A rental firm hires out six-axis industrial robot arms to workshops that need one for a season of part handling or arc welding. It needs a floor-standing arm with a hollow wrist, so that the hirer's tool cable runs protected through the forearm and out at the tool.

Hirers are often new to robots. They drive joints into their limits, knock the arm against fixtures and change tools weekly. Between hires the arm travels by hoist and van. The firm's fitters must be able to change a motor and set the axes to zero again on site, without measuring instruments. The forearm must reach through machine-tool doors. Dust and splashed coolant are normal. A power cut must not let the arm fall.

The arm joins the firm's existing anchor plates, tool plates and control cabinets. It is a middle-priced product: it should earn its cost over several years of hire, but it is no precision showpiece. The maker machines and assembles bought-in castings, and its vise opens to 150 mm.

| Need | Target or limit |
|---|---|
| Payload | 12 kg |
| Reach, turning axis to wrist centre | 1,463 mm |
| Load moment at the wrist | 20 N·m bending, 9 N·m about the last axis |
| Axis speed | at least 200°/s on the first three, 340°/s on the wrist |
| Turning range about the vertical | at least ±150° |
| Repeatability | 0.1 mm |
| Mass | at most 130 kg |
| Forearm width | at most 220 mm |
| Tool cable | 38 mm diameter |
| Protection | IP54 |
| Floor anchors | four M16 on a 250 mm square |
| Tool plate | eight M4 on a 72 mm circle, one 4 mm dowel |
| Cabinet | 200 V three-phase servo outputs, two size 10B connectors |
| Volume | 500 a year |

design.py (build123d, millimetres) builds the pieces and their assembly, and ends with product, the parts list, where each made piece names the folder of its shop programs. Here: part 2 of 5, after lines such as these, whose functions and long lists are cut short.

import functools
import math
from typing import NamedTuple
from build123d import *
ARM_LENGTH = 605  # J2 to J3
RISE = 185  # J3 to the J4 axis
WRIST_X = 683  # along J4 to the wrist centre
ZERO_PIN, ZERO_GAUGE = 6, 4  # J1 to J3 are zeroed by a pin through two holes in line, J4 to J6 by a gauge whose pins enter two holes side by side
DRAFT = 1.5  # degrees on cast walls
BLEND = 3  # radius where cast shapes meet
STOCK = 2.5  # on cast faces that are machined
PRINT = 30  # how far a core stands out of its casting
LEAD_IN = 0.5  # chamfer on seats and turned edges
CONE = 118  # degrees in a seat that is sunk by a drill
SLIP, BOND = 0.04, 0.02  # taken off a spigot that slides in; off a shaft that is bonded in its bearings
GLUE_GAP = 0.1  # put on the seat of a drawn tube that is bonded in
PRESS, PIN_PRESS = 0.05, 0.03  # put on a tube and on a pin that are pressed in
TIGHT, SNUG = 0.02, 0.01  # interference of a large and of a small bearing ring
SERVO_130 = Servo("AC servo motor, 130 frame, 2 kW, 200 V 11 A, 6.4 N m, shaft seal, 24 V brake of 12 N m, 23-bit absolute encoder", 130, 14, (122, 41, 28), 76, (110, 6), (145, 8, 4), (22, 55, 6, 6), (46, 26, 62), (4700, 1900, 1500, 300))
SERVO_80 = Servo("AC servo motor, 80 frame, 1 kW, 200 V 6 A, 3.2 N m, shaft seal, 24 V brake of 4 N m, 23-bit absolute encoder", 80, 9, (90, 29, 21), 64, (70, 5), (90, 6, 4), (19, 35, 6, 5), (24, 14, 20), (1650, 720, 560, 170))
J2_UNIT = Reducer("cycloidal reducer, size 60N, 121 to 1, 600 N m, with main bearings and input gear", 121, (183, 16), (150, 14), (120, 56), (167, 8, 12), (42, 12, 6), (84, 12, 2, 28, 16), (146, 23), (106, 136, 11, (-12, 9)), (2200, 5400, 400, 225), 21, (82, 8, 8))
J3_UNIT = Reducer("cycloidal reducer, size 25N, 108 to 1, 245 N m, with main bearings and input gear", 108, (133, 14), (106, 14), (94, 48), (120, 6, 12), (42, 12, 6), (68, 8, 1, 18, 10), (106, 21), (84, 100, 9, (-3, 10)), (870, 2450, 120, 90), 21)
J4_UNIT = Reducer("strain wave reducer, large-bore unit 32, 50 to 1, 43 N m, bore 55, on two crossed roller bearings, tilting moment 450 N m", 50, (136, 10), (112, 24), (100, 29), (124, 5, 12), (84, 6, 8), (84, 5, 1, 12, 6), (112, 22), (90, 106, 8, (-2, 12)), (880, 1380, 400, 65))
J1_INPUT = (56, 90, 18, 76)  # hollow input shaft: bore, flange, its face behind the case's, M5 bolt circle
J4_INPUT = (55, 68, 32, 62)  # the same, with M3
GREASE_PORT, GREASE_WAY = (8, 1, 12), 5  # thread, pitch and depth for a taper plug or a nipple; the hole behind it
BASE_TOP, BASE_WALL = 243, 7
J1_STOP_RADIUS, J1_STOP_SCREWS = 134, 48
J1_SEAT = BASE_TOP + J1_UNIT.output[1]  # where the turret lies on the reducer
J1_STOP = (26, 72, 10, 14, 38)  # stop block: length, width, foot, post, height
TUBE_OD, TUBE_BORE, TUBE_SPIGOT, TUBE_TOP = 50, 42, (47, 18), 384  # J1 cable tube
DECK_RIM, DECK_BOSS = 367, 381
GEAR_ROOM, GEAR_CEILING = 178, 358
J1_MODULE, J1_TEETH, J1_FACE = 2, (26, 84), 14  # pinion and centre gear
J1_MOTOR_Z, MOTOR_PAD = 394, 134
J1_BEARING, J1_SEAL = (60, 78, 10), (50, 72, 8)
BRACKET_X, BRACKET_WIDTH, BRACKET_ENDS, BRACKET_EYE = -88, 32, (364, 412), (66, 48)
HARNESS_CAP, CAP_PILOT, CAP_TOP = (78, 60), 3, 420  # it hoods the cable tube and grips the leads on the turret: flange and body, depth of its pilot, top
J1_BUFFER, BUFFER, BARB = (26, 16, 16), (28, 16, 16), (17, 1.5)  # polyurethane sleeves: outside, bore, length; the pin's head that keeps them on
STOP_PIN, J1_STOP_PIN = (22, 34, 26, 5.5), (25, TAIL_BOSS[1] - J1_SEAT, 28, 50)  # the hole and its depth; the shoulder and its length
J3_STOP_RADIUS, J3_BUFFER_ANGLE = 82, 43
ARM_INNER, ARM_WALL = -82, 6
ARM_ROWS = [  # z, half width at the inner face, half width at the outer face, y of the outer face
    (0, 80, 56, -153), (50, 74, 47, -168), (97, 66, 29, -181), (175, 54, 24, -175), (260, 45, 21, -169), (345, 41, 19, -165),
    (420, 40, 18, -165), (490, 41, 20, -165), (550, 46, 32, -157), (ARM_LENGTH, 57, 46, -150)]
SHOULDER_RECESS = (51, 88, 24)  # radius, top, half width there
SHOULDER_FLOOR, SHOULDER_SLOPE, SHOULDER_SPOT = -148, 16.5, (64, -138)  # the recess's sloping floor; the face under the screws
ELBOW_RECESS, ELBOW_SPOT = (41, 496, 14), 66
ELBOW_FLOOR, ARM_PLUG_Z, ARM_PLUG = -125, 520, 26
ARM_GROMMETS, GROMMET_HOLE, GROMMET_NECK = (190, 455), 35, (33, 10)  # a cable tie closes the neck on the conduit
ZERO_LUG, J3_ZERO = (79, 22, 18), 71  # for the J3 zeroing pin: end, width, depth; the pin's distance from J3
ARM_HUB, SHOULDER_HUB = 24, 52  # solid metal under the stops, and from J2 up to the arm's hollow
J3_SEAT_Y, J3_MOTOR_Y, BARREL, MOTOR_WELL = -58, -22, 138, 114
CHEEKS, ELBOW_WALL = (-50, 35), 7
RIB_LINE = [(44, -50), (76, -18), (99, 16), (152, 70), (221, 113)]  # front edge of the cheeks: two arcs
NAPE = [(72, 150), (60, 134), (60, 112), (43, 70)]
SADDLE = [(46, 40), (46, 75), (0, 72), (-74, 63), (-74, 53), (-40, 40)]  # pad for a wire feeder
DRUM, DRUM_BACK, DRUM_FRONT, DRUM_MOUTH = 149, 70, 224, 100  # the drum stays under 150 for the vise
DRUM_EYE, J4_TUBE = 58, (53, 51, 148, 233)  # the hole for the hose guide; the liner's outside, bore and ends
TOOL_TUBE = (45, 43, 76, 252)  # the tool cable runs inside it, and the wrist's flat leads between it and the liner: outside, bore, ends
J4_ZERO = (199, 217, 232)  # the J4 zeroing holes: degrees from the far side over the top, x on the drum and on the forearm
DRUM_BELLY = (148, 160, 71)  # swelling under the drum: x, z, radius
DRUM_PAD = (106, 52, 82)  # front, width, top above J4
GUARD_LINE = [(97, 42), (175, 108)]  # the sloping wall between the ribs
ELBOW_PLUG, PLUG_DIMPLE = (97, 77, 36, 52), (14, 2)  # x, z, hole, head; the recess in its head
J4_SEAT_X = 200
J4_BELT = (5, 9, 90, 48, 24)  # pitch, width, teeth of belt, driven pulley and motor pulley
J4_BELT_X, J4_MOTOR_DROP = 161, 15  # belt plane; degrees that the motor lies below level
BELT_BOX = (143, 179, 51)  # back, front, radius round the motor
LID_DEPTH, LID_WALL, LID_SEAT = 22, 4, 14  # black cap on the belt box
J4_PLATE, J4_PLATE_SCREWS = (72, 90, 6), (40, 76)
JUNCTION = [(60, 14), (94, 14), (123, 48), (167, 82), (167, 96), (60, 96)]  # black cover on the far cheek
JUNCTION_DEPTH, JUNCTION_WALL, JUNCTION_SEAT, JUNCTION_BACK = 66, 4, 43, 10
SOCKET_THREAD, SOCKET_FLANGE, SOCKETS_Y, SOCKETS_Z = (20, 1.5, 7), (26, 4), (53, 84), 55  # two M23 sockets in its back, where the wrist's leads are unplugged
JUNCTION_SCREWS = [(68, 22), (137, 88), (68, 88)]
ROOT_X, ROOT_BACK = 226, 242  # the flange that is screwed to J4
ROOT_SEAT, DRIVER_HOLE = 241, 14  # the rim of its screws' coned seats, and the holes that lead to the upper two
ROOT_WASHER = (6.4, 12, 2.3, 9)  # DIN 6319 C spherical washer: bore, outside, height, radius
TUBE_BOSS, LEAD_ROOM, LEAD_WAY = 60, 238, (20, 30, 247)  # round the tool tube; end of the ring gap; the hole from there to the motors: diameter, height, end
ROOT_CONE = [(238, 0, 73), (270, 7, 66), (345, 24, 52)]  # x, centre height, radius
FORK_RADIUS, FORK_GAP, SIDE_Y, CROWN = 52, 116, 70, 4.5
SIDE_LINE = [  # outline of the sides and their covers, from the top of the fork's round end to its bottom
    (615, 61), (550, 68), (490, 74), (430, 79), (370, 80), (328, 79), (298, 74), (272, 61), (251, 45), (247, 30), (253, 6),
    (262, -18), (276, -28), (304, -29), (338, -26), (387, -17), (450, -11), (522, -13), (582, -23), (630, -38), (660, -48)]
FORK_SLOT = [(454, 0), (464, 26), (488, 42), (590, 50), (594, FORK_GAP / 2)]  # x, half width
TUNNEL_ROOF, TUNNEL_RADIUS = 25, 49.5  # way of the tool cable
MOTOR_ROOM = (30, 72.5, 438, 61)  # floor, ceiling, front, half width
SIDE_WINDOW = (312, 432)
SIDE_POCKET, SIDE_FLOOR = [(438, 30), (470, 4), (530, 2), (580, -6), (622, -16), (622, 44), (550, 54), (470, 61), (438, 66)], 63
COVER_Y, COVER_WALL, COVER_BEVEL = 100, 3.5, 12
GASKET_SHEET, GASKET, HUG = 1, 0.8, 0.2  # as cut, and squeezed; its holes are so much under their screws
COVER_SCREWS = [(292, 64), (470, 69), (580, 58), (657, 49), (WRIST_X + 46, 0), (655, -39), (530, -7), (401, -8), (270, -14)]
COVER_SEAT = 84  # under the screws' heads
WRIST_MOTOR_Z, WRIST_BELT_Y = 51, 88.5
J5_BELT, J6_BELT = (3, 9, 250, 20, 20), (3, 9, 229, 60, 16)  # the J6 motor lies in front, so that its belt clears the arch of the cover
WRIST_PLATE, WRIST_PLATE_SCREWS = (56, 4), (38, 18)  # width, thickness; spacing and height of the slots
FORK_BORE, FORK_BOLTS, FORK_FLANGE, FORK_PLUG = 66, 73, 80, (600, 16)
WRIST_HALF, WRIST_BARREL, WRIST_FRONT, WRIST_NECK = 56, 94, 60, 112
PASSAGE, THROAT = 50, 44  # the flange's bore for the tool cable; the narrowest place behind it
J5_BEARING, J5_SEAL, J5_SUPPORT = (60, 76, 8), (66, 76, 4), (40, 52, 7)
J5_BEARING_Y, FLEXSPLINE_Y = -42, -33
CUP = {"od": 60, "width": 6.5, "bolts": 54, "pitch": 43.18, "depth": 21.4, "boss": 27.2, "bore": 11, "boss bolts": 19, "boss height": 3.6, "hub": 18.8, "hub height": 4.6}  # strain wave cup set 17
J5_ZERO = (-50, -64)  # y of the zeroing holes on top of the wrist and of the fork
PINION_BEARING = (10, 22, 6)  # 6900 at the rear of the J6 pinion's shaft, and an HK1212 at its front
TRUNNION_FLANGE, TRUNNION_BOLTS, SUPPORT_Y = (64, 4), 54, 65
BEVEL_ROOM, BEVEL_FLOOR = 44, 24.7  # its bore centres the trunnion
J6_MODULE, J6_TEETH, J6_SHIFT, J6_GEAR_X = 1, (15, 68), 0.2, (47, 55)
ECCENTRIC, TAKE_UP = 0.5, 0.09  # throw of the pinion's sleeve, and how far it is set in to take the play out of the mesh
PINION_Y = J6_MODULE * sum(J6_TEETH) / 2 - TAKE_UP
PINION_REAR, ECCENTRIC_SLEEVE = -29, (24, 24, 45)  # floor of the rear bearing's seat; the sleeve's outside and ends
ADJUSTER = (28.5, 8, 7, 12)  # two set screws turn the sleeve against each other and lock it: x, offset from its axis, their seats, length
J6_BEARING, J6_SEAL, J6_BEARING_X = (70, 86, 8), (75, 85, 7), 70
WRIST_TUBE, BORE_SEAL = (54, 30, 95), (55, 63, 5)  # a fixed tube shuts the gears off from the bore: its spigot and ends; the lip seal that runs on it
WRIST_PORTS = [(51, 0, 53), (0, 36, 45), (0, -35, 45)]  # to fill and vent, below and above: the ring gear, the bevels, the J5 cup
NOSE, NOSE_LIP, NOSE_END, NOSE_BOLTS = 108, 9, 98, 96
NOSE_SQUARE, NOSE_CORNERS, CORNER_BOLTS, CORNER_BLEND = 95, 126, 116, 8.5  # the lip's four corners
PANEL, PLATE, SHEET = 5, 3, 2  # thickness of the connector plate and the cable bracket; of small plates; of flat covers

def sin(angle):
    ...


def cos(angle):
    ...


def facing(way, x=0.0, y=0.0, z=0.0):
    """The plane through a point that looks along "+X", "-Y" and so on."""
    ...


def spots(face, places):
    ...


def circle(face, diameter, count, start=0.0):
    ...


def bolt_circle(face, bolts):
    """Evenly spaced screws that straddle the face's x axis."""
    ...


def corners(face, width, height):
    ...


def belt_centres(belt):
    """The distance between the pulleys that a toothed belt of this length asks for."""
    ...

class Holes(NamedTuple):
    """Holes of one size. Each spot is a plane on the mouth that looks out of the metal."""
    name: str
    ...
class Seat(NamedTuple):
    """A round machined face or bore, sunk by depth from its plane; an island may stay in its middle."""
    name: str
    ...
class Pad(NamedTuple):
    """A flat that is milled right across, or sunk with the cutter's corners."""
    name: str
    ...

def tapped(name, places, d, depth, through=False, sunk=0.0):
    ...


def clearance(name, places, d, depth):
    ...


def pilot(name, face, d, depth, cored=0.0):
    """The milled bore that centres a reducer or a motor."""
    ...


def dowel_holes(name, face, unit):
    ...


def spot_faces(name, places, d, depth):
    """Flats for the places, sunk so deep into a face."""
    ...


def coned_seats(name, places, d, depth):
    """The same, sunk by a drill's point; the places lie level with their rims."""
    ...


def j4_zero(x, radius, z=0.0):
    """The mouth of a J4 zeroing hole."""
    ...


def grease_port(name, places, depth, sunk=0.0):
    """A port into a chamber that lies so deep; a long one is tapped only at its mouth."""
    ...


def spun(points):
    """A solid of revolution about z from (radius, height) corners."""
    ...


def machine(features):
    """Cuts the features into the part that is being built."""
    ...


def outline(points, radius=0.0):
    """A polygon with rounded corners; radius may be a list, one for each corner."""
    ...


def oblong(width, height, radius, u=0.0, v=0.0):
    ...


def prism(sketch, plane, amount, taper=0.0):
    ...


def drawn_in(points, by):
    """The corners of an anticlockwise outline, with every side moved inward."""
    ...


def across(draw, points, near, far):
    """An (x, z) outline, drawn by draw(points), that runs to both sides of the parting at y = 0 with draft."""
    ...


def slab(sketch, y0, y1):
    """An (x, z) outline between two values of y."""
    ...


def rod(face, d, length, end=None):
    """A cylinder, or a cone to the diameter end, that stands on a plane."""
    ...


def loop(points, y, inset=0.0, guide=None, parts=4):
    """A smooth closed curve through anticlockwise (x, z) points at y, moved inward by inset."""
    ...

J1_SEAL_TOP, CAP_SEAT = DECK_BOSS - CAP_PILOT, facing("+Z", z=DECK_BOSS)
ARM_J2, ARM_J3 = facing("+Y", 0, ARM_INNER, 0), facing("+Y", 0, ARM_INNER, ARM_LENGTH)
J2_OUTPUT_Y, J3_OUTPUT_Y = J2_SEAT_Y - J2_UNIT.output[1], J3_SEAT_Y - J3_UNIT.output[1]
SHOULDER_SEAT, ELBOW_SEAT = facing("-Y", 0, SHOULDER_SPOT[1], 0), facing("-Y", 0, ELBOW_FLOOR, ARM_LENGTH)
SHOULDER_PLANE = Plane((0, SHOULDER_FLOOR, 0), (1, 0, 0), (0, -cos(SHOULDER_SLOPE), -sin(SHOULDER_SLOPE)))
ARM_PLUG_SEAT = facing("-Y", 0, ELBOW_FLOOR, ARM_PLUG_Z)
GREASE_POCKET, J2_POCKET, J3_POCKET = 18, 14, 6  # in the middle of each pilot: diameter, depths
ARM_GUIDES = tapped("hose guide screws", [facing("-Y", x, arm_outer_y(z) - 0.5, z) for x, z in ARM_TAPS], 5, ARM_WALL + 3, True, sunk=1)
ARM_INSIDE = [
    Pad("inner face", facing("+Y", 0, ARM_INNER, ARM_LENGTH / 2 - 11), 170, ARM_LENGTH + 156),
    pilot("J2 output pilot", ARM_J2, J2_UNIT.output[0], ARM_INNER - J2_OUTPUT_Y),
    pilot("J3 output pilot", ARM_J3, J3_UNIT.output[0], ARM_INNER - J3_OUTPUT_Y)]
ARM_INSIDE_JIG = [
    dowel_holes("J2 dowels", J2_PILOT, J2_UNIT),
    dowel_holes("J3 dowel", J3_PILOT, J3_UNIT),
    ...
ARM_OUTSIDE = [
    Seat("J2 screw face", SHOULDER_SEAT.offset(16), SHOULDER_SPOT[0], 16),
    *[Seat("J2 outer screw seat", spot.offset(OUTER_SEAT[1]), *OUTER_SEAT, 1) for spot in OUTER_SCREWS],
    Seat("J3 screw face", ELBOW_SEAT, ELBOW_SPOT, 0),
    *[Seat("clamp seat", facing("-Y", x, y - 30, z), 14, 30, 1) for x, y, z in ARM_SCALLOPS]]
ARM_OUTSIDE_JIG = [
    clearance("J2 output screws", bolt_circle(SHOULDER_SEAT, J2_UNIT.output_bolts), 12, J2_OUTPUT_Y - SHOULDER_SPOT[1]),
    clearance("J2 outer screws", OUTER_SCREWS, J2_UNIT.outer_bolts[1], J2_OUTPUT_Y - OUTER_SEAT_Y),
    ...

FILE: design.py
def arm_plan(y, wall=0.0):
    """The arm's outline at y: it narrows from the inner face to the outer."""
    def points(level):
        widths = []
        for z, inner, outer, top in ARM_ROWS:
            t = (level - ARM_INNER) / (top - ARM_INNER)
            widths.append((max(inner - (inner - outer) * (0.2 * t + 0.8 * t * t) - wall, 2), z))
        low, high = widths[0][0], widths[-1][0]
        return (widths + [(high * cos(a), ARM_LENGTH + high * sin(a)) for a in range(30, 180, 30)]
                + [(-w, z) for w, z in widths[::-1]] + [(low * cos(a), low * sin(a)) for a in range(210, 360, 30)])
    return loop(points(y), y, guide=points(ARM_INNER), parts=1)


def arm_side(wall=0.0):
    """All that lies inside the outer face."""
    rows = [(top + wall, z) for z, _, _, top in ARM_ROWS]
    slope = math.tan(math.radians(SHOULDER_SLOPE))
    with BuildPart(mode=Mode.PRIVATE) as side:
        with BuildSketch(Plane.YZ):
            with BuildLine():
                start, end = (rows[0][0] + 90 * slope, -90), (rows[-1][0] + 11, ARM_LENGTH + 70)
                Polyline(end, (0, end[1]), (0, start[1]), start, rows[2])
                Spline(*rows[2:], end)
            make_face()
        extrude(amount=100, both=True)
    return side.part


def teardrop(radius, tip, half, inset=0.0):
    """A round recess that narrows to a straight end at the height tip."""
    way = math.copysign(1, tip)
    with BuildSketch(mode=Mode.PRIVATE) as sketch:
        r, end, half = radius - inset, abs(tip) - inset, half - inset
        a = math.degrees(math.atan2(end, half) - math.acos(r / math.hypot(end, half)))
        with BuildLine():
            Polyline((r * cos(a), way * r * sin(a)), (half, way * end), (-half, way * end), (-r * cos(a), way * r * sin(a)))
            ThreePointArc((-r * cos(a), way * r * sin(a)), (0, -way * r), (r * cos(a), way * r * sin(a)))
        make_face()
        fillet(sketch.vertices().group_by(Axis.Y)[-1 if way > 0 else 0], 8 - inset)
    return sketch.sketch


@functools.cache
def arm_outside():
    with BuildPart(mode=Mode.PRIVATE) as arm:
        add(Solid.make_loft([arm_plan(y) for y in (ARM_INNER + STOCK, -115, -150, -183)]))
        add(arm_side(), mode=Mode.INTERSECT)
        add(prism(oblong(34, ZERO_LUG[1], 5, ZERO_LUG[0] - 17, ARM_LENGTH), Plane.XZ.offset(-ARM_INNER - STOCK), ZERO_LUG[2] + STOCK, 3))
        add(prism(teardrop(*SHOULDER_RECESS), SHOULDER_PLANE, 12, -20), mode=Mode.SUBTRACT)
        radius, tip, half = ELBOW_RECESS
        add(prism(teardrop(radius, tip - ARM_LENGTH, half, 1.5), ELBOW_SEAT, 45, -2.5), mode=Mode.SUBTRACT)
        add(rod(ELBOW_SEAT.offset(-1), ELBOW_SPOT - 2, 1 + STOCK, ELBOW_SPOT - 5))
    return arm.part


def arm_pilots():
    """The seats of both reducers, as they are cast."""
    hubs = ((ARM_J2, J2_UNIT.output[0] / 2 - STOCK, J2_OUTPUT_Y - ARM_INNER + STOCK, J2_POCKET + STOCK), (ARM_J3, J3_UNIT.output[0] / 2 - STOCK, J3_OUTPUT_Y - ARM_INNER + STOCK, J3_POCKET + STOCK))
    pocket = GREASE_POCKET / 2
    return [face * spun([(0, floor - deep), (pocket - 1, floor - deep), (pocket, floor), (r - 1.5, floor), (r, STOCK), (r - 1, PRINT), (0, PRINT)]) for face, r, floor, deep in hubs]


@functools.cache
def arm_room():
    back = ARM_INNER - ARM_WALL
    with BuildPart(mode=Mode.PRIVATE) as room:
        add(Solid.make_loft([arm_plan(y, ARM_WALL + 1) for y in (back, -118, -148, -176)]))
        add(arm_side(ARM_WALL), mode=Mode.INTERSECT)
        with BuildSketch(Plane.YZ):  # it stops short of both hubs, and ducks under the recesses
            floor = [(SHOULDER_FLOOR + 7 - z * math.tan(math.radians(SHOULDER_SLOPE)), z) for z in (SHOULDER_HUB, 96)]
            top, hub = ELBOW_RECESS[1] - ARM_WALL, ARM_INNER - ARM_HUB
            add(outline([(-80, 128), (hub, 122), (hub, 70), (-128, 70), (-130, SHOULDER_HUB), *floor, (-190, 100), (-190, top), (ELBOW_FLOOR + ARM_WALL, top),
                         (ELBOW_FLOOR + ARM_WALL, 540), (hub, 540), (hub, 512), (-80, 506)]))
        extrude(amount=100, both=True, mode=Mode.INTERSECT)
        for z in ARM_GROMMETS:
            add(rod(facing("+Y", 0, back - 2, z), GROMMET_HOLE + 0.4, 8 + PRINT, GROMMET_HOLE - 1.4))
        add(rod(ARM_PLUG_SEAT.offset(-10), ARM_PLUG + 0.3, 10 + 2 * PRINT, ARM_PLUG - 2.5))
        add(prism(oblong(34, 30, 8, 0, 64), Plane.XZ.offset(140), 30 + PRINT, DRAFT))
    return room.part


def make_lower_arm():
    with BuildPart() as arm:
        add(arm_outside())
        add([arm_room(), *arm_pilots()], mode=Mode.SUBTRACT)
        machine([ARM_GUIDES] + ARM_INSIDE + ARM_INSIDE_JIG + ARM_OUTSIDE + ARM_OUTSIDE_JIG)
    return arm.part


# ================================================================ Elbow
J3_FACE, J3_MOTOR = facing("-Y", y=J3_SEAT_Y), facing("+Y", y=J3_MOTOR_Y)
J3_BUFFER = spots(J3_FACE, [(J3_STOP_RADIUS * cos(J3_BUFFER_ANGLE), J3_STOP_RADIUS * sin(J3_BUFFER_ANGLE))])[0]
ELBOW_PLUG_SEAT, ELBOW_ZERO = spots(J3_FACE, [ELBOW_PLUG[:2], (J3_ZERO, 0)])
J4_FACE, DRUM_END = facing("+X", J4_SEAT_X, 0, RISE), facing("-X", DRUM_BACK, 0, RISE)
J4_RADIAL = Vector(0, cos(J4_MOTOR_DROP), -sin(J4_MOTOR_DROP))
J4_MOTOR_AXIS = Vector(0, 0, RISE) + J4_RADIAL * belt_centres(J4_BELT)
J4_PLATE_SEAT = Plane(J4_MOTOR_AXIS + Vector(BELT_BOX[0], 0, 0), J4_RADIAL, (-1, 0, 0))
BELT_LID_SEAT = Plane(J4_MOTOR_AXIS + Vector(BELT_BOX[1], 0, 0), J4_RADIAL, (1, 0, 0))
BELT_LID_BOLTS, DRUM_BOLTS = 2 * BELT_BOX[2] - 19, DRUM_MOUTH + 13
GUARD_WAY = (Vector(GUARD_LINE[1][0], 0, GUARD_LINE[1][1]) - Vector(GUARD_LINE[0][0], 0, GUARD_LINE[0][1])).normalized()
GUARD_SEAT = Plane((sum(x for x, _ in GUARD_LINE) / 2, sum(CHEEKS) / 2, sum(z for _, z in GUARD_LINE) / 2), GUARD_WAY, (GUARD_WAY.Z, 0, -GUARD_WAY.X))
GUARD, GUARD_SCREWS, GUARD_WINDOW = (94, 66), (78, 50), (58, 40)
J3_GREASE, DRUM_SCREW = facing("+Z", 8, -36, 71.5), facing("-Y", 214, -DRUM / 2 + 1.5, RISE - 8)
HARNESS_CLAMP, JUNCTION_Y = facing("+Y", -54, CHEEKS[1], -36), CHEEKS[1] + 1
ELBOW_NEAR = [
    Pad("J3 face", facing("-Y", 0, J3_SEAT_Y, 4), 154, 154),
    Seat("buffer seat", J3_BUFFER, 40, 0),
    Seat("zeroing boss", ELBOW_ZERO, 28, 0),
    Seat("plug seat", ELBOW_PLUG_SEAT, ELBOW_PLUG[3] + 4, 0, ELBOW_PLUG[2] - 6),
    pilot("J3 case pilot", J3_FACE, J3_UNIT.spigot[0], J3_UNIT.spigot[1] + 1, J3_UNIT.spigot[0] - 6),
    Seat("J3 motor pilot", J3_FACE.offset(-16), SERVO_80.pilot[0], J3_MOTOR_Y - J3_SEAT_Y - 13, SERVO_80.pilot[0] - 6, True),
    Seat("plug bore", ELBOW_PLUG_SEAT, ELBOW_PLUG[2], 16, ELBOW_PLUG[2] - 6, True),
    tapped("J3 case screws", bolt_circle(J3_FACE, J3_UNIT.case_bolts), 6, 14),
    Holes("stop pin", [J3_BUFFER], *STOP_PIN[:2], "reamed"),
    Holes("J3 zeroing hole", [ELBOW_ZERO], ZERO_PIN, 10, "reamed"),
    Holes("dress screw seat", [DRUM_SCREW.offset(2)], 9, 2, "spotfaced"),
    tapped("dress screw", [DRUM_SCREW], 4, 9, True)]
ELBOW_FAR = [
    Seat("J3 motor face", J3_MOTOR, MOTOR_WELL - 4, 0, SERVO_80.pilot[0] - 6),
    Seat("pilot mouth", J3_MOTOR, SERVO_80.pilot[0], 1, SERVO_80.pilot[0], True),
    tapped("harness clamp screw", [HARNESS_CLAMP], 6, 12)]
JUNCTION_FACE = Pad("junction cover face", facing("+Y", 115, JUNCTION_Y, 54), 116, 84)
ELBOW_FRONT = [
    Seat("drum mouth", J4_FACE.offset(DRUM_FRONT - J4_SEAT_X), DRUM + 12, 0, J4_UNIT.flange[0] - 4),
    Seat("J4 flange seat", J4_FACE.offset(DRUM_FRONT - J4_SEAT_X), J4_UNIT.flange[0] + 1, DRUM_FRONT - J4_SEAT_X, J4_UNIT.spigot[0] - 6),
    pilot("J4 case pilot", J4_FACE, J4_UNIT.spigot[0], J4_UNIT.spigot[1] + 2, J4_UNIT.spigot[0] - 6),
    Seat("belt lid face", BELT_LID_SEAT, 2 * BELT_BOX[2] + 2, 0, 60),
    tapped("J4 case screws", bolt_circle(J4_FACE, J4_UNIT.case_bolts), 5, 12),
    tapped("belt lid screws", circle(BELT_LID_SEAT, BELT_LID_BOLTS, 3), 4, 8)]
ELBOW_BACK = [
    Seat("drum cover face", DRUM_END.offset(DRUM_BACK - NAPE[1][0]), DRUM_BOLTS + 16, DRUM_BACK - NAPE[1][0], DRUM_MOUTH),
    Pad("J4 motor plate face", J4_PLATE_SEAT, J4_PLATE[0] + 10, J4_PLATE[1] + 10),
    tapped("drum cover screws", circle(DRUM_END, DRUM_BOLTS, 6), 4, 8),
    tapped("J4 plate screws", corners(J4_PLATE_SEAT, *J4_PLATE_SCREWS), 5, 10)]
ELBOW_JIG = [
    tapped("J3 motor screws", bolt_circle(J3_MOTOR, SERVO_80.bolts), 6, 13),
    tapped("junction cover screw", [facing("+Y", x, JUNCTION_Y, z) for x, z in JUNCTION_SCREWS[:1]], 4, 9),
    tapped("junction cover screws", [facing("+Y", x, JUNCTION_Y, z) for x, z in JUNCTION_SCREWS[1:]], 4, ELBOW_WALL + 1, True),
    tapped("guard screws", corners(GUARD_SEAT, *GUARD_SCREWS), 4, ELBOW_WALL + 2, True),
    *grease_port("J3 grease port", [J3_GREASE], 42, sunk=1),
    Holes("J4 zeroing hole", [j4_zero(J4_ZERO[1], DRUM / 2, RISE)], ZERO_GAUGE, 3.5, "reamed", point=CONE),
    tapped("feeder screws", [facing("+Z", -34, y, 67.5) for y in (-38, 14)], 6, 8, sunk=1.3),
    tapped("hose guide screws", [facing("+Z", 85, y, RISE + DRUM_PAD[2] - 0.3) for y in (-16, 16)], 6, 8, sunk=LEAD_IN)]


def cheek_outline(points):
    with BuildSketch(mode=Mode.PRIVATE) as cheek:
        with BuildLine():
            ThreePointArc(*points[:3])
            ThreePointArc(*points[2:5])
            Polyline(*points[4:], points[0])
        make_face()
    return cheek.sketch


@functools.cache
def elbow_outside():
    near = J3_SEAT_Y - STOCK
    back, front, radius = BELT_BOX
    with BuildSketch(mode=Mode.PRIVATE) as box:  # (y, z)
        y, z = J4_MOTOR_AXIS.Y, J4_MOTOR_AXIS.Z
        with BuildLine():
            Polyline((y + radius * sin(10), z + radius * cos(10)), (0, RISE + 44), (0, z - radius - 4), (y + radius * sin(2), z - radius * cos(2)))
            ThreePointArc((y + radius * sin(2), z - radius * cos(2)), (y + radius, z), (y + radius * sin(10), z + radius * cos(10)))
        make_face()
    with BuildPart(mode=Mode.PRIVATE) as elbow:
        with BuildSketch(Plane.XY.offset(RISE)):
            add(outline([(DRUM_BACK - STOCK, 0), (DRUM_FRONT + STOCK, 0), (DRUM_FRONT + STOCK, DRUM / 2), (DRUM_BACK - STOCK, DRUM / 2)], [0, 0, 0, 13]))
        revolve(axis=Axis((0, 0, RISE), (1, 0, 0)))
        with Locations(Location((DRUM_BELLY[0], 0, DRUM_BELLY[1]), (0, 90, 0)) * Rot(0, 0, 180)):
            Sphere(DRUM_BELLY[2])
        fillet(elbow.edges(Select.NEW), 3 * BLEND)
        add(across(cheek_outline, [*RIB_LINE, (RIB_LINE[-1][0], NAPE[0][1]), *NAPE, (0, 0)], *CHEEKS))
        fillet([e for e in elbow.edges(Select.NEW) if e.center().Y < CHEEKS[0] + 1], BLEND)
        add(Plane.XZ * spun([(0, -CHEEKS[1]), (BARREL / 2 - 1, -CHEEKS[1]), (BARREL / 2, 0), (BARREL / 2 - 1.6, -near), (0, -near)]))
        fillet(elbow.edges(Select.NEW), BLEND)
        add(across(lambda points: outline(points, [0, 4, 0, 4, 3, 0]), SADDLE, near + 0.5, CHEEKS[1] - 1))
        pad_front, pad_width, pad_top = DRUM_PAD
        pad = [(DRUM_BACK + 4, RISE + 50), (pad_front + 8, RISE + 50), (pad_front, RISE + pad_top), (DRUM_BACK + 4, RISE + pad_top)]
        add(across(lambda points: outline(points, [0, 0, 3, 3]), pad, -pad_width / 2, pad_width / 2))
        fillet(elbow.edges(Select.NEW), BLEND)
        add(prism(box.sketch, Plane.YZ.offset(back), front - back))
        fillet(elbow.edges(Select.NEW), BLEND)
        for seat in (J4_PLATE_SEAT, BELT_LID_SEAT):  # raised faces for the motor plate and the lid
            add(rod(seat.offset(-1), 2 * radius - 1, 1 + STOCK, 2 * radius - 8))
        add(rod(J3_BUFFER.offset(-12), 37, 12 + STOCK - 0.5, 36))
        add(rod(ELBOW_ZERO.offset(-12), 18, 12 + STOCK - 0.5, 17))
        add(rod(ELBOW_PLUG_SEAT.offset(-12), ELBOW_PLUG[3] + 4, 12 + STOCK - 1, ELBOW_PLUG[3] + 1))
        add(rod(HARNESS_CLAMP.offset(-CHEEKS[1]), 18, CHEEKS[1], 16))
        add(slab(outline(drawn_in(JUNCTION, 1), 8), CHEEKS[1] - 3, JUNCTION_Y + STOCK))
    return elbow.part


@functools.cache
def elbow_rooms():
    """The drum with the neck, the belt box and the gap between the ribs; and the J3 grease chamber with the motor's well."""
    inner, mouth = DRUM / 2 - ELBOW_WALL, DRUM_MOUTH / 2
    pilot, seat = J4_UNIT.spigot[0] / 2 - 3, J4_UNIT.flange[0] / 2 - 2
    walls = CHEEKS[0] + ELBOW_WALL, CHEEKS[1] - ELBOW_WALL
    with BuildPart(mode=Mode.PRIVATE) as room:
        line = [(0, DRUM_BACK - PRINT), (mouth - 1, DRUM_BACK - PRINT), (mouth, DRUM_BACK + 12), (inner, DRUM_BACK + 18), (inner, 179), (pilot, 183), (pilot, J4_SEAT_X + STOCK),
                (seat, J4_SEAT_X + STOCK), (seat, DRUM_FRONT + PRINT), (0, DRUM_FRONT + PRINT)]
        add(facing("+X", z=RISE) * spun(line))
        add(slab(outline([(62, 36), (82, 39), (164, 108), (164, 135), (84, 135), (80, 116), (68, 110), (54, 64)], 5), *walls))
        add(rod(J3_BUFFER.offset(-STOP_PIN[1] - 8), 36, STOP_PIN[1], 38), mode=Mode.SUBTRACT)  # a boss round the stop pin
        add(slab(outline([(68, -20), (130, -20), (DRUM_FRONT + 26, 70), (DRUM_FRONT + 26, GUARD_LINE[1][1]), *GUARD_LINE[::-1], (74, 14)], [4, 0, 0, 0, 0, 0, 12]), *walls))
        add(prism(oblong(*GUARD_WINDOW, 8), GUARD_SEAT.offset(-12), 14))
        add(rod(ELBOW_PLUG_SEAT.offset(-20), ELBOW_PLUG[2] - 5, 20 + PRINT, ELBOW_PLUG[2] - 8))
        add(prism(outline([(72, 44), (88, 44), (122, 76), (72, 76)], 8), Plane.XZ.offset(-20), 15 + PRINT, DRAFT).mirror(Plane.XZ.offset(-20)))
        reach = belt_centres(J4_BELT)
        add(prism(outline([(-reach, -48), (0, -27), (0, 27), (-reach, 48)]), BELT_LID_SEAT.offset(ELBOW_WALL - BELT_BOX[1] + BELT_BOX[0]), BELT_BOX[1] - BELT_BOX[0] - 2 * ELBOW_WALL))
        add(BELT_LID_SEAT * spun([(0, -36 - PRINT), (26, -36 - PRINT), (26, -29.5), (38, -28), (38, -8), (31, -6), (31, PRINT), (0, PRINT)]))
    depth, r = J3_MOTOR_Y - J3_SEAT_Y, J3_UNIT.spigot[0] / 2 - 3
    well, rim = MOTOR_WELL / 2, J3_SEAT_Y - CHEEKS[1]
    grease = J3_FACE * spun([(0, PRINT), (r - 1, PRINT), (r, -15), (36, -16), (32, -24), (32, -depth - STOCK), (well, -depth - STOCK), (well + 1.5, rim), (well + 0.5, rim - PRINT), (0, rim - PRINT)])
    return room.part, grease


def make_elbow():
    with BuildPart() as elbow:
        add(elbow_outside())
        add(list(elbow_rooms()), mode=Mode.SUBTRACT)
        machine(ELBOW_NEAR + ELBOW_FAR + [JUNCTION_FACE] + ELBOW_FRONT + ELBOW_BACK + ELBOW_JIG)
    return elbow.part


# ================================================================ Forearm and its covers
SIDE_POINTS = SIDE_LINE + [(WRIST_X + FORK_RADIUS * cos(a), FORK_RADIUS * sin(a)) for a in (-90, -60, -30, 0, 30, 60, 85)]
ROOT_FACE = facing("-X", ROOT_X)
J4_OUTPUT_X = J4_SEAT_X + J4_UNIT.output[1]
ROOT_SCREWS = bolt_circle(facing("+X", ROOT_SEAT), J4_UNIT.output_bolts)
WASHER_BALL = math.sqrt(ROOT_WASHER[3] ** 2 - ROOT_WASHER[0] ** 2 / 4)  # from the washer's underside to the centre of its sphere
WASHER_LIFT = (ROOT_WASHER[3] - (DRIVER_HOLE - 1) / 2 * cos(CONE / 2)) / sin(CONE / 2) - WASHER_BALL  # from the seat's rim to the washer's underside
DRIVER_HOLES = [facing("+X", FORK_SLOT[1][0], s.origin.Y, s.origin.Z) for s in ROOT_SCREWS if s.origin.Z > TUNNEL_ROOF]
J5_MOTOR_X, J6_MOTOR_X = (WRIST_X - math.sqrt(belt_centres(belt) ** 2 - WRIST_MOTOR_Z**2) for belt in (J5_BELT, J6_BELT))


def side_face(side, x=0.0, z=0.0, y=SIDE_Y):
    """A plane that looks out of the near (-1) or far (1) side."""
    return facing("+Y" if side > 0 else "-Y", x, side * y, z)


def plate_screws(side):
    x = J6_MOTOR_X if side > 0 else J5_MOTOR_X
    return [side_face(side, x + u * WRIST_PLATE_SCREWS[0] / 2, WRIST_PLATE_SCREWS[1]) for u in (-1, 1)]

def forearm_side(side):
    return [
        Pad("side face", side_face(side, 494, 14), 500, 144),
        Seat("J5 bore", side_face(side, WRIST_X), FORK_BORE, SIDE_Y - FORK_GAP / 2 + 1, FORK_BORE - 6, True),
        tapped("cover screws", [side_face(side, x, z) for x, z in COVER_SCREWS], 4, 8),
        tapped("motor plate screws", plate_screws(side), 4, 8),
        tapped("J5 flange screws", circle(side_face(side, WRIST_X), FORK_BOLTS, 6, 30), 3, 8)]


ROOT_PILOT, ROOT_CORE = facing("-X", J4_OUTPUT_X), TOOL_TUBE[0] - 2 * STOCK
FOREARM_ROOT = [
    Seat("root face", ROOT_FACE, 2 * ROOT_CONE[0][2] + 6, 0, ROOT_CORE),
    pilot("J4 output pilot", ROOT_FACE, J4_UNIT.output[0], J4_OUTPUT_X - ROOT_X, ROOT_CORE),
    Seat("liner seat", ROOT_PILOT, J4_TUBE[0] + GLUE_GAP, J4_TUBE[3] - J4_OUTPUT_X, ROOT_CORE, True),
    Seat("ring gap", facing("-X", J4_TUBE[3]), J4_TUBE[1], LEAD_ROOM - J4_TUBE[3], ROOT_CORE),
    Seat("tool tube seat", facing("-X", LEAD_ROOM), TOOL_TUBE[0] + GLUE_GAP, TOOL_TUBE[3] + 1 - LEAD_ROOM, ROOT_CORE, True),
    Seat("lead way", facing("-X", J4_OUTPUT_X, 0, LEAD_WAY[1]), LEAD_WAY[0], LEAD_WAY[2] - J4_OUTPUT_X, 1),
    clearance("J4 output screws", bolt_circle(ROOT_PILOT, J4_UNIT.output_bolts), 6, ROOT_BACK - J4_OUTPUT_X),
    dowel_holes("J4 dowel", ROOT_PILOT, J4_UNIT)]
FOREARM_TOOLING = Holes("tooling holes", [side_face(side, x, z, SIDE_FLOOR) for side in (-1, 1) for x, z in ((446, 53), FORK_PLUG)], 10, SIDE_FLOOR, through=True)
FORK_PLUGS = [side_face(side, *FORK_PLUG, SIDE_FLOOR) for side in (-1, 1)]
FOREARM_JIG = [
    Holes("driver holes", DRIVER_HOLES, DRIVER_HOLE, FORK_SLOT[1][0] - MOTOR_ROOM[2] + 4, through=True),
    coned_seats("J4 screw seats", ROOT_SCREWS, DRIVER_HOLE - 1, ROOT_BACK - ROOT_SEAT),
    Holes("zeroing holes", [j4_zero(J4_ZERO[2], ROOT_CONE[0][2] + 0.5), facing("+Z", WRIST_X, J5_ZERO[1], FORK_RADIUS + 1)], ZERO_GAUGE, 6, "reamed", point=CONE),
    FOREARM_TOOLING]


def root_cone(wall=0.0):
    return Solid.make_loft([Wire.make_circle(r - wall, Plane((x, 0, z), (0, 0, -1), (1, 0, 0))) for x, z, r in ROOT_CONE])


@functools.cache
def forearm_outside():
    with BuildPart(mode=Mode.PRIVATE) as forearm:
        side = SIDE_Y + STOCK
        add(Solid.make_loft([loop(SIDE_POINTS, y, CROWN * ((y / SIDE_Y) ** 2 - 1)) for y in (-side, 0, side)]))
        add(root_cone())
        fillet(forearm.edges(Select.NEW), BLEND)
        add(rod(ROOT_FACE.offset(ROOT_X - ROOT_CONE[0][0] - 1), 2 * ROOT_CONE[0][2] + 1, ROOT_CONE[0][0] + 1 - ROOT_X + STOCK))
        pocket = outline(SIDE_POCKET, [6, 8, 0, 0, 8, 8, 0, 0, 6])
        hollow = prism(pocket, Plane.XZ.offset(-side - 1), side + 1 - SIDE_FLOOR, 10)
        add([hollow, hollow.mirror(Plane.XZ)], mode=Mode.SUBTRACT)
    return forearm.part


@functools.cache
def forearm_rooms():
    """The way of the tool cable with the fork's gap; and the wrist motors' chamber."""
    end, gap = WRIST_X + FORK_RADIUS + PRINT, FORK_GAP / 2
    with BuildPart(mode=Mode.PRIVATE) as way:
        half = [*FORK_SLOT[1:], (end, gap)]
        add(prism(outline([FORK_SLOT[0], *[(x, -y) for x, y in half], *half[::-1]], [30, 30, 30, 3, 3, 0, 0, 3, 3, 30, 30]), Plane.XY.offset(-110), 220))
        tunnel = [(286, -40), (340, -gap), (488, -gap + 4), (530, -44), (530, 44), (488, gap - 4), (340, gap), (286, 40)]
        add(prism(outline(tunnel, [20, 20, 20, 0, 0, 20, 20, 20]), Plane.XY.offset(-110), 110 + TUNNEL_ROOF))
        with BuildSketch(Plane.YZ.offset(ROOT_BACK)):
            Circle(TUNNEL_RADIUS)
            with Locations((0, TUNNEL_ROOF)):
                Rectangle(120, 60, align=(Align.CENTER, Align.MIN), mode=Mode.SUBTRACT)
        extrude(amount=100)
        add(rod(facing("-X", TOOL_TUBE[3]), TUBE_BOSS, TOOL_TUBE[3] - ROOT_SEAT), mode=Mode.SUBTRACT)
        add(rod(facing("-X", TOOL_TUBE[3] + 2), ROOT_CORE, TOOL_TUBE[3] + 2 - ROOT_X + PRINT))
        for side in (-1, 1):
            add(rod(side_face(side, WRIST_X, y=gap - 2), FORK_BORE - 5, 16 + PRINT, FORK_BORE - 8))
    floor, ceiling, front, half = MOTOR_ROOM
    with BuildPart(mode=Mode.PRIVATE) as chamber:
        add(slab(outline([(272, floor), (front, floor), (front, ceiling), (318, ceiling), (292, 66), (272, 55)], [4, 4, 4, 20, 20, 8]), -half, half))
        add(slab(outline([(ROOT_BACK, floor), (290, floor), (290, 62), (ROOT_BACK, 56)]), -34, 34))
        window = oblong(SIDE_WINDOW[1] - SIDE_WINDOW[0], ceiling - floor - 0.2, 3, sum(SIDE_WINDOW) / 2, (floor + ceiling) / 2)
        add(slab(window, -SIDE_Y - STOCK, SIDE_Y + STOCK))
        stub = prism(window, Plane.XZ.offset(SIDE_Y + STOCK), 20, 2)
        add([stub, stub.mirror(Plane.XZ)])
    return way.part, chamber.part


def make_forearm():
    with BuildPart() as forearm:
        add(forearm_outside())
        add(list(forearm_rooms()), mode=Mode.SUBTRACT)
        machine(forearm_side(-1) + forearm_side(1) + FOREARM_ROOT + FOREARM_JIG)
    return forearm.part


COVER_RIM = SIDE_Y + GASKET


def cover_features(side):
    inward = "-Y" if side > 0 else "+Y"
    return ([Pad("rim", facing(inward, 490, side * COVER_RIM, 14), 500, 140), clearance("screws", [facing(inward, x, side * COVER_RIM, z) for x, z in COVER_SCREWS], 4, COVER_SEAT - COVER_RIM)],
            [Holes("screw seats", [side_face(side, x, z, COVER_Y) for x, z in COVER_SCREWS], 8, COVER_Y - COVER_SEAT, "spotfaced")])


def screw_rib(screw, outward, plane, width, height):
    """A boss round a cover's screw, run out into the wall beside it; it thickens towards the cover's top."""
    with BuildSketch(mode=Mode.PRIVATE) as rib:
        with Locations(Vector(screw) + outward.normalized() * width):
            SlotCenterToCenter(2 * width, width, rotation=math.degrees(math.atan2(outward.Y, outward.X)))
    return prism(rib.sketch, plane, height, -DRAFT)


def cover_shell(low, high, wall):
    levels = [low + (high - low) * k / 3 for k in range(4)]
    return Solid.make_loft([loop(SIDE_POINTS, y, 0.5 + wall + COVER_BEVEL * (0.25 * (t := (y - SIDE_Y) / (COVER_Y - SIDE_Y)) + 0.75 * t * t)) for y in levels])


def handed(shape, side):
    return shape if side > 0 else shape.mirror(Plane.XZ)


@functools.cache
def cover_outside(side):
    return handed(cover_shell(COVER_RIM - STOCK, COVER_Y, 0), side)


@functools.cache
def cover_room(side):
    low, edge = COVER_RIM - STOCK - 1, loop(SIDE_POINTS, 0)
    with BuildPart(mode=Mode.PRIVATE) as room:
        add(cover_shell(low, COVER_Y - COVER_WALL, COVER_WALL + 0.3))
        for x, z in COVER_SCREWS:
            way = edge.closest_points((x, 0, z))[0] - Vector(x, 0, z)
            add(screw_rib((x, z), Vector(way.X, way.Z), Plane.XZ.offset(low - 1), 10, COVER_Y - low).mirror(Plane.XZ), mode=Mode.SUBTRACT)
    return handed(room.part, side)


def side_cover(side):
    with BuildPart() as cover:
        add(cover_outside(side))
        add(cover_room(side), mode=Mode.SUBTRACT)
        machine(sum(cover_features(side), []))
    return cover.part


def make_near_cover():
    return side_cover(-1)


def make_far_cover():
    return side_cover(1)


JUNCTION_RIM = [Pad("rim", facing("-Y", 115, JUNCTION_Y, 55), 116, 88), clearance("screws", [facing("-Y", x, JUNCTION_Y, z) for x, z in JUNCTION_SCREWS], 4, JUNCTION_SEAT)]
JUNCTION_TOP = [Holes("screw seats", [facing("+Y", x, JUNCTION_Y + JUNCTION_DEPTH, z) for x, z in JUNCTION_SCREWS], 8, JUNCTION_DEPTH - JUNCTION_SEAT, "spotfaced")]
SOCKET_SEATS = [facing("-X", JUNCTION[0][0] + 3, y, SOCKETS_Z) for y in SOCKETS_Y]
JUNCTION_SIDE = [spot_faces("socket seats", SOCKET_SEATS, SOCKET_FLANGE[0] + 1, 3), Holes("sockets", SOCKET_SEATS, SOCKET_THREAD[0], JUNCTION_BACK - 1, "tapped", True, SOCKET_THREAD[1])]
JUNCTION_PARTING = Plane.XZ.offset(JUNCTION_Y - STOCK)


@functools.cache
def junction_outside():
    with BuildPart(mode=Mode.PRIVATE) as cover:
        add(prism(outline(JUNCTION, 9), JUNCTION_PARTING, JUNCTION_DEPTH + STOCK, DRAFT))
        fillet(cover.edges().group_by(Axis.Y)[0], 3)
    return cover.part.mirror(Plane.XZ)


@functools.cache
def junction_room():
    with BuildPart(mode=Mode.PRIVATE) as room:
        inside = [(max(x, JUNCTION[0][0] + JUNCTION_BACK), z) for x, z in drawn_in(JUNCTION, JUNCTION_WALL)]
        add(prism(outline(inside, 2.5), JUNCTION_PARTING.offset(-1), JUNCTION_DEPTH + STOCK + 1 - JUNCTION_WALL, DRAFT))
        fillet(room.edges().group_by(Axis.Y)[0], 2)
        for (x, z), (u, v) in zip(JUNCTION_SCREWS, ((-1, -1), (0, 1), (-1, 1))):  # bosses, run out into the walls
            add(prism(oblong(11 + 10 * abs(u), 21, 2.5, x + 5 * u, z + 5 * v), JUNCTION_PARTING.offset(-2), JUNCTION_DEPTH + 4, -DRAFT), mode=Mode.SUBTRACT)
    return room.part.mirror(Plane.XZ)


def make_junction_cover():
    with BuildPart() as cover:
        add(junction_outside())
        add(junction_room(), mode=Mode.SUBTRACT)
        machine(JUNCTION_RIM + JUNCTION_TOP + JUNCTION_SIDE)
    return cover.part


LID_SCREWS = circle(facing("-Z"), BELT_LID_BOLTS, 3)
LID_RIM = [Pad("rim", facing("-Z"), 2 * BELT_BOX[2], 2 * BELT_BOX[2]), clearance("screws", LID_SCREWS, 4, LID_SEAT)]
LID_TOP = [Holes("screw seats", circle(facing("+Z", z=LID_DEPTH), BELT_LID_BOLTS, 3), 8, LID_DEPTH - LID_SEAT, "spotfaced")]


def lid_shell(wall, radius):
    with BuildPart(mode=Mode.PRIVATE) as shell:
        with BuildSketch(Plane.XY.offset(-STOCK - wall / 4)):
            Circle(BELT_BOX[2] - 2 - wall)
        extrude(amount=LID_DEPTH + STOCK - 0.75 * wall, taper=DRAFT)
        fillet(shell.edges().group_by(Axis.Z)[-1], radius)
    return shell.part


@functools.cache
def lid_outside():
    return lid_shell(0, 3)


@functools.cache
def lid_room():
    with BuildPart(mode=Mode.PRIVATE) as room:
        add(lid_shell(LID_WALL, 2))
        for spot in LID_SCREWS:
            add(screw_rib(tuple(spot.origin)[:2], spot.origin, Plane.XY.offset(-STOCK - 2), 13, LID_DEPTH + 4), mode=Mode.SUBTRACT)
    return room.part


def make_belt_lid():
    with BuildPart() as lid:
        add(lid_outside())
        add(lid_room(), mode=Mode.SUBTRACT)
        machine(LID_RIM + LID_TOP)
    return lid.part


# ================================================================ Wrist body
WRIST_NEAR_FACE, WRIST_FAR_FACE = side_face(-1, y=WRIST_HALF), side_face(1, y=WRIST_HALF)
NOSE_SEAT, FLEXSPLINE_SEAT = facing("+X", WRIST_FRONT), facing("-Y", y=FLEXSPLINE_Y)
GEAR_FLOOR, PINION_AXIS = facing("+X", J6_GEAR_X[0] - 1), facing("+X", ECCENTRIC_SLEEVE[1], PINION_Y)
ADJUSTER_SEATS = [facing(way, ADJUSTER[0], PINION_Y + ADJUSTER[1], ECCENTRIC + side * (ADJUSTER[2] + ADJUSTER[3] + 1)) for way, side in (("+Z", 1), ("-Z", -1))]
PORT_SEATS = [[facing("+Z", x, y, z), facing("-Z", x, y, -z)] for x, y, z in WRIST_PORTS]
RING_GEAR_ROOM, CUP_ROOM = 72, 47


def trunnion_screws(face):
    """Four of six places; the pinion shaft passes under the other two."""
    return [spot for k, spot in enumerate(circle(face, TRUNNION_BOLTS, 6)) if k % 3]


WRIST_NEAR = [
    Pad("near cheek", side_face(-1, 6, y=WRIST_HALF), 112, 104),
    Seat("J5 bearing seat", WRIST_NEAR_FACE, J5_BEARING[1] - TIGHT, WRIST_HALF + J5_BEARING_Y, 0, True),
    Seat("inner ring relief", facing("-Y", y=J5_BEARING_Y), J5_BEARING[1] - 6, 1),
    Seat("cup room", facing("-Y", y=J5_BEARING_Y + 1), CUP_ROOM, FLEXSPLINE_Y - J5_BEARING_Y - 4),
    Seat("flexspline pilot", FLEXSPLINE_SEAT.offset(3), CUP_ROOM, 3, island=CUP["bore"] - SLIP),
    Seat("diaphragm relief", FLEXSPLINE_SEAT, CUP_ROOM, 1, island=CUP["boss"]),
    tapped("flexspline screws", circle(FLEXSPLINE_SEAT, CUP["boss bolts"], 6), 5, -FLEXSPLINE_Y - THROAT / 2, True)]
WRIST_FAR = [
    Pad("far cheek", side_face(1, 6, y=WRIST_HALF), 112, 104),
    Seat("bevel room", WRIST_FAR_FACE, BEVEL_ROOM, WRIST_HALF - BEVEL_FLOOR, 0, True),
    tapped("trunnion screws", trunnion_screws(WRIST_FAR_FACE), 4, 10)]
WRIST_END = [
    Seat("spigot end", facing("+X", J6_BEARING_X), WRIST_NECK, 0, THROAT),
    Seat("nose seat", facing("+X", J6_BEARING_X), NOSE_CORNERS + 6, J6_BEARING_X - WRIST_FRONT, island=J6_BEARING[1] - 2 * SLIP),
    Seat("retaining ring room", facing("+X", J6_BEARING_X), 80, 6, THROAT),
    Seat("ring gear room", facing("+X", J6_BEARING_X - 6), RING_GEAR_ROOM, J6_BEARING_X - 6 - GEAR_FLOOR.origin.X, THROAT),
    Seat("tube seat", GEAR_FLOOR, WRIST_TUBE[0], GEAR_FLOOR.origin.X - WRIST_TUBE[1], THROAT, True),
    Seat("sleeve bore", facing("+X", J6_BEARING_X, PINION_Y, ECCENTRIC), ECCENTRIC_SLEEVE[0], J6_BEARING_X - ECCENTRIC_SLEEVE[1], 0, True),
    Holes("way of the rear bearing", [PINION_AXIS], PINION_BEARING[1] + 0.4, ECCENTRIC_SLEEVE[1], "spotfaced"),
    Seat("rear bearing seat", facing("+X", 0, PINION_Y), PINION_BEARING[1] - SNUG, -PINION_REAR),
    Holes("inner ring relief", [facing("+X", PINION_REAR, PINION_Y)], PINION_BEARING[1] - 5, 1.5, "spotfaced"),
    tapped("nose screws", circle(NOSE_SEAT, NOSE_BOLTS, 8, 22.5) + circle(NOSE_SEAT, CORNER_BOLTS, 4, 45), 4, 10)]
WRIST_JIG = [
    coned_seats("adjuster wells", ADJUSTER_SEATS, 6, 22),
    tapped("adjusters", ADJUSTER_SEATS, 4, ADJUSTER[3] + 2, True),
    coned_seats("grease port mouths", sum(PORT_SEATS, []), GREASE_PORT[0] + 2, 3),
    *[port for seats, (_, _, z), room in zip(PORT_SEATS, WRIST_PORTS, (RING_GEAR_ROOM, BEVEL_ROOM, CUP_ROOM)) for port in grease_port("grease ports", seats, z - room / 2 + 1)],
    Holes("J5 zeroing hole", [facing("+Z", 0, J5_ZERO[0], WRIST_BARREL / 2)], ZERO_GAUGE, 5, "reamed")]


@functools.cache
def wrist_outside():
    side, neck = WRIST_HALF + STOCK, WRIST_NECK / 2
    with BuildPart(mode=Mode.PRIVATE) as wrist:
        add(Plane.XZ * spun([(0, -side), (WRIST_BARREL / 2, -side), (WRIST_BARREL / 2, side), (0, side)]))
        spigot = J6_BEARING[1] / 2 + STOCK
        add(facing("+X") * spun([(0, 4), (45, 4), (neck - 2, 34), (neck - 0.5, WRIST_FRONT + STOCK), (spigot, WRIST_FRONT + STOCK), (spigot, J6_BEARING_X + STOCK), (0, J6_BEARING_X + STOCK)]))
        add(rod(facing("+X", 20, PINION_Y), 2 * (side - PINION_Y) - 1, WRIST_FRONT - 20 + 1))  # swelling round the pinion
        corner = prism(oblong(20, NOSE_SQUARE + 2, 2, WRIST_FRONT - 7), Plane.XY, NOSE_SQUARE / 2, DRAFT) & rod(facing("+X"), NOSE_CORNERS, J6_BEARING_X)
        add([corner, corner.mirror(Plane.XY)])
    return wrist.part


@functools.cache
def wrist_room():
    """The bore, and the slot in which the tool cable swings."""
    with BuildPart(mode=Mode.PRIVATE) as room:
        add(rod(facing("+X", 10), THROAT - 0.4, J6_BEARING_X - 10 + PRINT))
        add(slab(outline([(-72, -70), (2, -70), (22, -18), (22, 18), (2, 70), (-72, 70)]), -THROAT / 2, THROAT / 2))
    return room.part


def make_wrist_body():
    with BuildPart() as wrist:
        add(wrist_outside())
        add(wrist_room(), mode=Mode.SUBTRACT)
        machine(WRIST_NEAR + WRIST_FAR + WRIST_END + WRIST_JIG)
    return wrist.part


# ================================================================ Turned pieces and gears: profiles are (radius, place along the axis)
BACKLASH = 0.04  # of the module, on each wheel
FLAT = 0.5  # depth of the flats under set screws
TOP = facing("+Z")


def broken(points, size=LEAD_IN):
    """An anticlockwise profile with its square outside corners chamfered."""
    result = []
    for k, point in enumerate(points):
        here = Vector(point)
        a, b = here - Vector(points[k - 1]), Vector(points[(k + 1) % len(points)]) - here
        if point[0] > 0 and a.normalized().cross(b.normalized()).Z > 0.99:
            cut = min(size, round(min(a.length, b.length) / 4, 1))
            result += [(round(p.X, 3), round(p.Y, 3)) for p in (here - a.normalized() * cut, here + b.normalized() * cut)]
        else:
            result.append(point)
    return result


def stepped(outside, inside=None):
    """A chamfered profile from the steps (diameter, from, to) of its outside and of its bore."""
    inside = inside or [(0, outside[0][1], outside[-1][2])]
    return broken([(d / 2, z) for d, *ends in outside for z in ends] + [(d / 2, z) for d, *ends in inside for z in ends][::-1])


def turn(profile, grooves=()):
    """Revolves a profile, less its grooves (diameter, from, to), into the part that is being built."""
    with BuildSketch(mode=Mode.PRIVATE) as section:
        Polygon(*profile, align=None)
        for d, start, end in grooves:
            with Locations((d / 2, start)):
                Rectangle(d, end - start, align=Align.MIN, mode=Mode.SUBTRACT)
    revolve(Plane.XZ * section.sketch, axis=Axis.Z)


def tip_diameter(module, teeth, shift=0.0):
    return module * (teeth + 2 + 2 * shift)


def tooth_half(module, teeth, shift, radius):
    """Half the angle of an involute tooth of 20 degrees at a radius."""
    slope = math.acos(min(module * teeth / 2 * cos(20) / radius, 1))
    return math.degrees((math.pi / 2 + 2 * shift * sin(20) / cos(20) - BACKLASH) / teeth + sin(20) / cos(20) - math.radians(20) - math.tan(slope) + slope)


def cut_teeth(module, teeth, shift, start, end):
    """Cuts the gaps of a spur gear into the part that is being built; a tooth points along x."""
    tip, root = tip_diameter(module, teeth, shift) / 2 + 0.05, module * (teeth / 2 - 1.25 + shift)
    radii = [tip + (root + 0.3 * module - tip) * k / 4 for k in range(5)]
    flank = [(r * cos(a), r * sin(a)) for r in radii for a in [180 / teeth - tooth_half(module, teeth, shift, r)]]
    heel = (root, flank[-1][1] - 0.3 * module)
    with BuildSketch(mode=Mode.PRIVATE) as gap:
        with BuildLine():
            Spline(*flank)
            ThreePointArc(flank[-1], (root + 0.09 * module, flank[-1][1] - 0.11 * module), heel)
            Line(heel, (root, 0))
            Polyline(flank[0], (tip + 1, flank[0][1]), (tip + 1, 0))
            mirror(about=Plane.XZ)
        make_face()
    tool = prism(gap.sketch, Plane.XY.offset(start), end - start).solid()
    add([Rot(0, 0, 360 * (k + 0.5) / teeth) * tool for k in range(teeth)], mode=Mode.SUBTRACT)


def keyway_top(shaft, key):
    return shaft / 2 + key / 2 - 0.2


def keyway(shaft, key, start, end):
    """ISO 773 keyway towards x, through a hub."""
    return Solid.make_box(keyway_top(shaft, key), key + 0.02, end - start, Plane((0, -key / 2 - 0.01, start)))


def flat(shaft, start, end):
    return Solid.make_box(2, shaft, end - start, Plane((shaft / 2 - FLAT, -shaft / 2, start)))


CABLE_TUBE = stepped([(TUBE_SPIGOT[0] + PRESS, -TUBE_SPIGOT[1], 0), (TUBE_OD, 0, TUBE_TOP - BASE_TOP)], [(TUBE_BORE, -TUBE_SPIGOT[1], TUBE_TOP - BASE_TOP)])


def make_cable_tube():
    with BuildPart() as tube:
        turn(CABLE_TUBE)
    return tube.part


CAP_SHOULDER = BRACKET_ENDS[1] - PANEL  # the cable bracket bears on it
HARNESS_CAP_PROFILE = stepped(
    [(J1_SEAL[1] + PRESS, J1_SEAL_TOP, DECK_BOSS), (HARNESS_CAP[0], DECK_BOSS, DECK_BOSS + 4), (HARNESS_CAP[1], DECK_BOSS + 4, CAP_SHOULDER), (BRACKET_EYE[1] - 1, CAP_SHOULDER, CAP_TOP)],
    [(TUBE_OD + 4, J1_SEAL_TOP, CAP_SHOULDER - 5), (TUBE_BORE, CAP_SHOULDER - 5, CAP_TOP)])


def make_harness_cap():
    with BuildPart() as cap:
        turn(HARNESS_CAP_PROFILE)
    return cap.part


GEAR_Z = J1_SEAT + J1_INPUT[2]  # underside of the centre gear
GEAR_HUB = GEAR_CEILING - GEAR_Z
CENTRE_GEAR = stepped(
    [(J1_INPUT[0] - SLIP, -4, 0), (tip_diameter(J1_MODULE, J1_TEETH[1]), 0, J1_FACE), (J1_BEARING[0] + 5, J1_FACE, GEAR_HUB), (J1_BEARING[0] + TIGHT, GEAR_HUB, GEAR_HUB + J1_BEARING[2] - 0.5)],
    [(TUBE_OD + 2, -4, GEAR_HUB + J1_BEARING[2] - 0.5)])
GEAR_SCREWS = circle(TOP.offset(J1_FACE - 6), J1_INPUT[3], 6)
CENTRE_GEAR_HOLES = [
    Holes("screw seats", [s.offset(6) for s in GEAR_SCREWS], 9.5, 6, "spotfaced"),
    clearance("screws", GEAR_SCREWS, 5, J1_FACE - 6),
    Holes("grease holes", circle(TOP.offset(J1_FACE), 122, 6, 30), 24, J1_FACE, through=True)]


def make_centre_gear():
    with BuildPart() as gear:
        turn(CENTRE_GEAR)
        machine(CENTRE_GEAR_HOLES)
        cut_teeth(J1_MODULE, J1_TEETH[1], 0, 0, J1_FACE)
    return gear.part


PINION_ENDS = (SERVO_130.pilot[1] + 1, SERVO_130.shaft[1] + 0.5)  # from the motor's face
PINION_TEETH_AT = J1_MOTOR_Z - GEAR_Z - J1_FACE - 1.5
J1_PINION = stepped([(36, PINION_ENDS[0], PINION_TEETH_AT), (tip_diameter(J1_MODULE, J1_TEETH[0]), PINION_TEETH_AT, PINION_ENDS[1])], [(SERVO_130.shaft[0], *PINION_ENDS)])


def make_j1_pinion():
    with BuildPart() as pinion:
        turn(J1_PINION)
        add(keyway(SERVO_130.shaft[0], SERVO_130.shaft[2], *PINION_ENDS), mode=Mode.SUBTRACT)
        cut_teeth(J1_MODULE, J1_TEETH[0], 0, PINION_TEETH_AT, PINION_ENDS[1])
    return pinion.part


def pin_spigot(pin):
    return pin[0] + PIN_PRESS, 0.5 - pin[1], 0


def pin_profile(pin):
    """A stop pin, and the neck that holds its buffer; it is pressed in up to its shoulder."""
    shoulder, length = pin[2:]
    neck = length + BUFFER[2]
    return stepped([pin_spigot(pin), (shoulder, 0, length), (BARB[0], length, neck + BARB[1])]), [(BUFFER[1], length, neck)]


def make_stop_pin():
    with BuildPart() as pin:
        turn(*pin_profile(STOP_PIN))
    return pin.part


def make_j1_stop_pin():
    with BuildPart() as pin:
        turn(*pin_profile(J1_STOP_PIN))
    return pin.part


STOP_BLOCK_HOLES = [clearance("screws", spots(TOP.offset(J1_STOP[2]), [(0, v * J1_STOP_SCREWS / 2) for v in (-1, 1)]), 10, J1_STOP[2])]


def make_j1_stop():
    length, width, foot, post, height = J1_STOP
    with BuildPart() as block:
        Box(length, width, foot, align=(Align.CENTER, Align.CENTER, Align.MIN))
        Box(length, post, height, align=(Align.CENTER, Align.CENTER, Align.MIN))
        machine(STOP_BLOCK_HOLES)
    return block.part


# Toothed belts: pitch -> pitch line above the pulley's teeth, belt's back, groove depth, groove width, flange thickness (HTD 3M and 5M)
HTD = {3: (0.38, 0.8, 1.28, 1.9, 1.2), 5: (0.57, 1.17, 2.16, 3.1, 1.5)}
GT3 = (0.38, 0.9, 1.14, 2.1, 1.2)  # the same for the stronger 3GT form of the J6 belt and its pulleys
PULLEY_FACE = 10.3


def pulley_diameter(pitch, teeth):
    return round(teeth * pitch / math.pi - 2 * HTD[pitch][0], 2)


def cut_grooves(pitch, teeth, start, end, form=()):
    """Cuts a pulley's round-bottomed grooves into the part that is being built; one lies along x."""
    _, _, depth, width, _ = form or HTD[pitch]
    with BuildSketch(mode=Mode.PRIVATE) as groove:
        with Locations((pulley_diameter(pitch, teeth) / 2 - depth + width, 0)):
            SlotOverall(2 * width, width)
    tool = prism(groove.sketch, Plane.XY.offset(start), end - start).solid()
    add([Rot(0, 0, 360 * k / teeth) * tool for k in range(teeth)], mode=Mode.SUBTRACT)


RING_SEAT = J4_SEAT_X - J4_INPUT[2] - J4_BELT_X  # from the belt's plane
RING_ENDS, RING_FLANGE = (RING_SEAT - 13, RING_SEAT + 1.5), (82, PULLEY_FACE / 2)
RING_PULLEY = stepped(
    [(pulley_diameter(J4_BELT[0], J4_BELT[3]), RING_ENDS[0], RING_FLANGE[1]), (*RING_FLANGE, RING_ENDS[1])],
    [(J4_INPUT[0], RING_ENDS[0], RING_SEAT), (J4_INPUT[1], RING_SEAT, RING_ENDS[1])])
RING_SCREWS = circle(facing("-Z", z=RING_ENDS[0]), J4_INPUT[3], 6)
RING_PULLEY_HOLES = [clearance("screws", RING_SCREWS, 3, RING_SEAT - RING_ENDS[0])]


def make_ring_pulley():
    with BuildPart() as pulley:
        turn(RING_PULLEY)
        machine(RING_PULLEY_HOLES)
        cut_grooves(J4_BELT[0], J4_BELT[3], RING_ENDS[0], RING_FLANGE[1])
    return pulley.part


def drawn_tube(outside, bore, start, end):
    with BuildPart() as tube:
        with BuildSketch(Plane.XY.offset(start)):
            Circle(outside / 2)
            Circle(bore / 2, mode=Mode.SUBTRACT)
        extrude(amount=end - start)
    return tube.part


def make_j4_liner():
    """Keeps the wrist's leads off the fast input shaft of J4."""
    return drawn_tube(*J4_TUBE)


def make_tool_tube():
    return drawn_tube(*TOOL_TUBE)
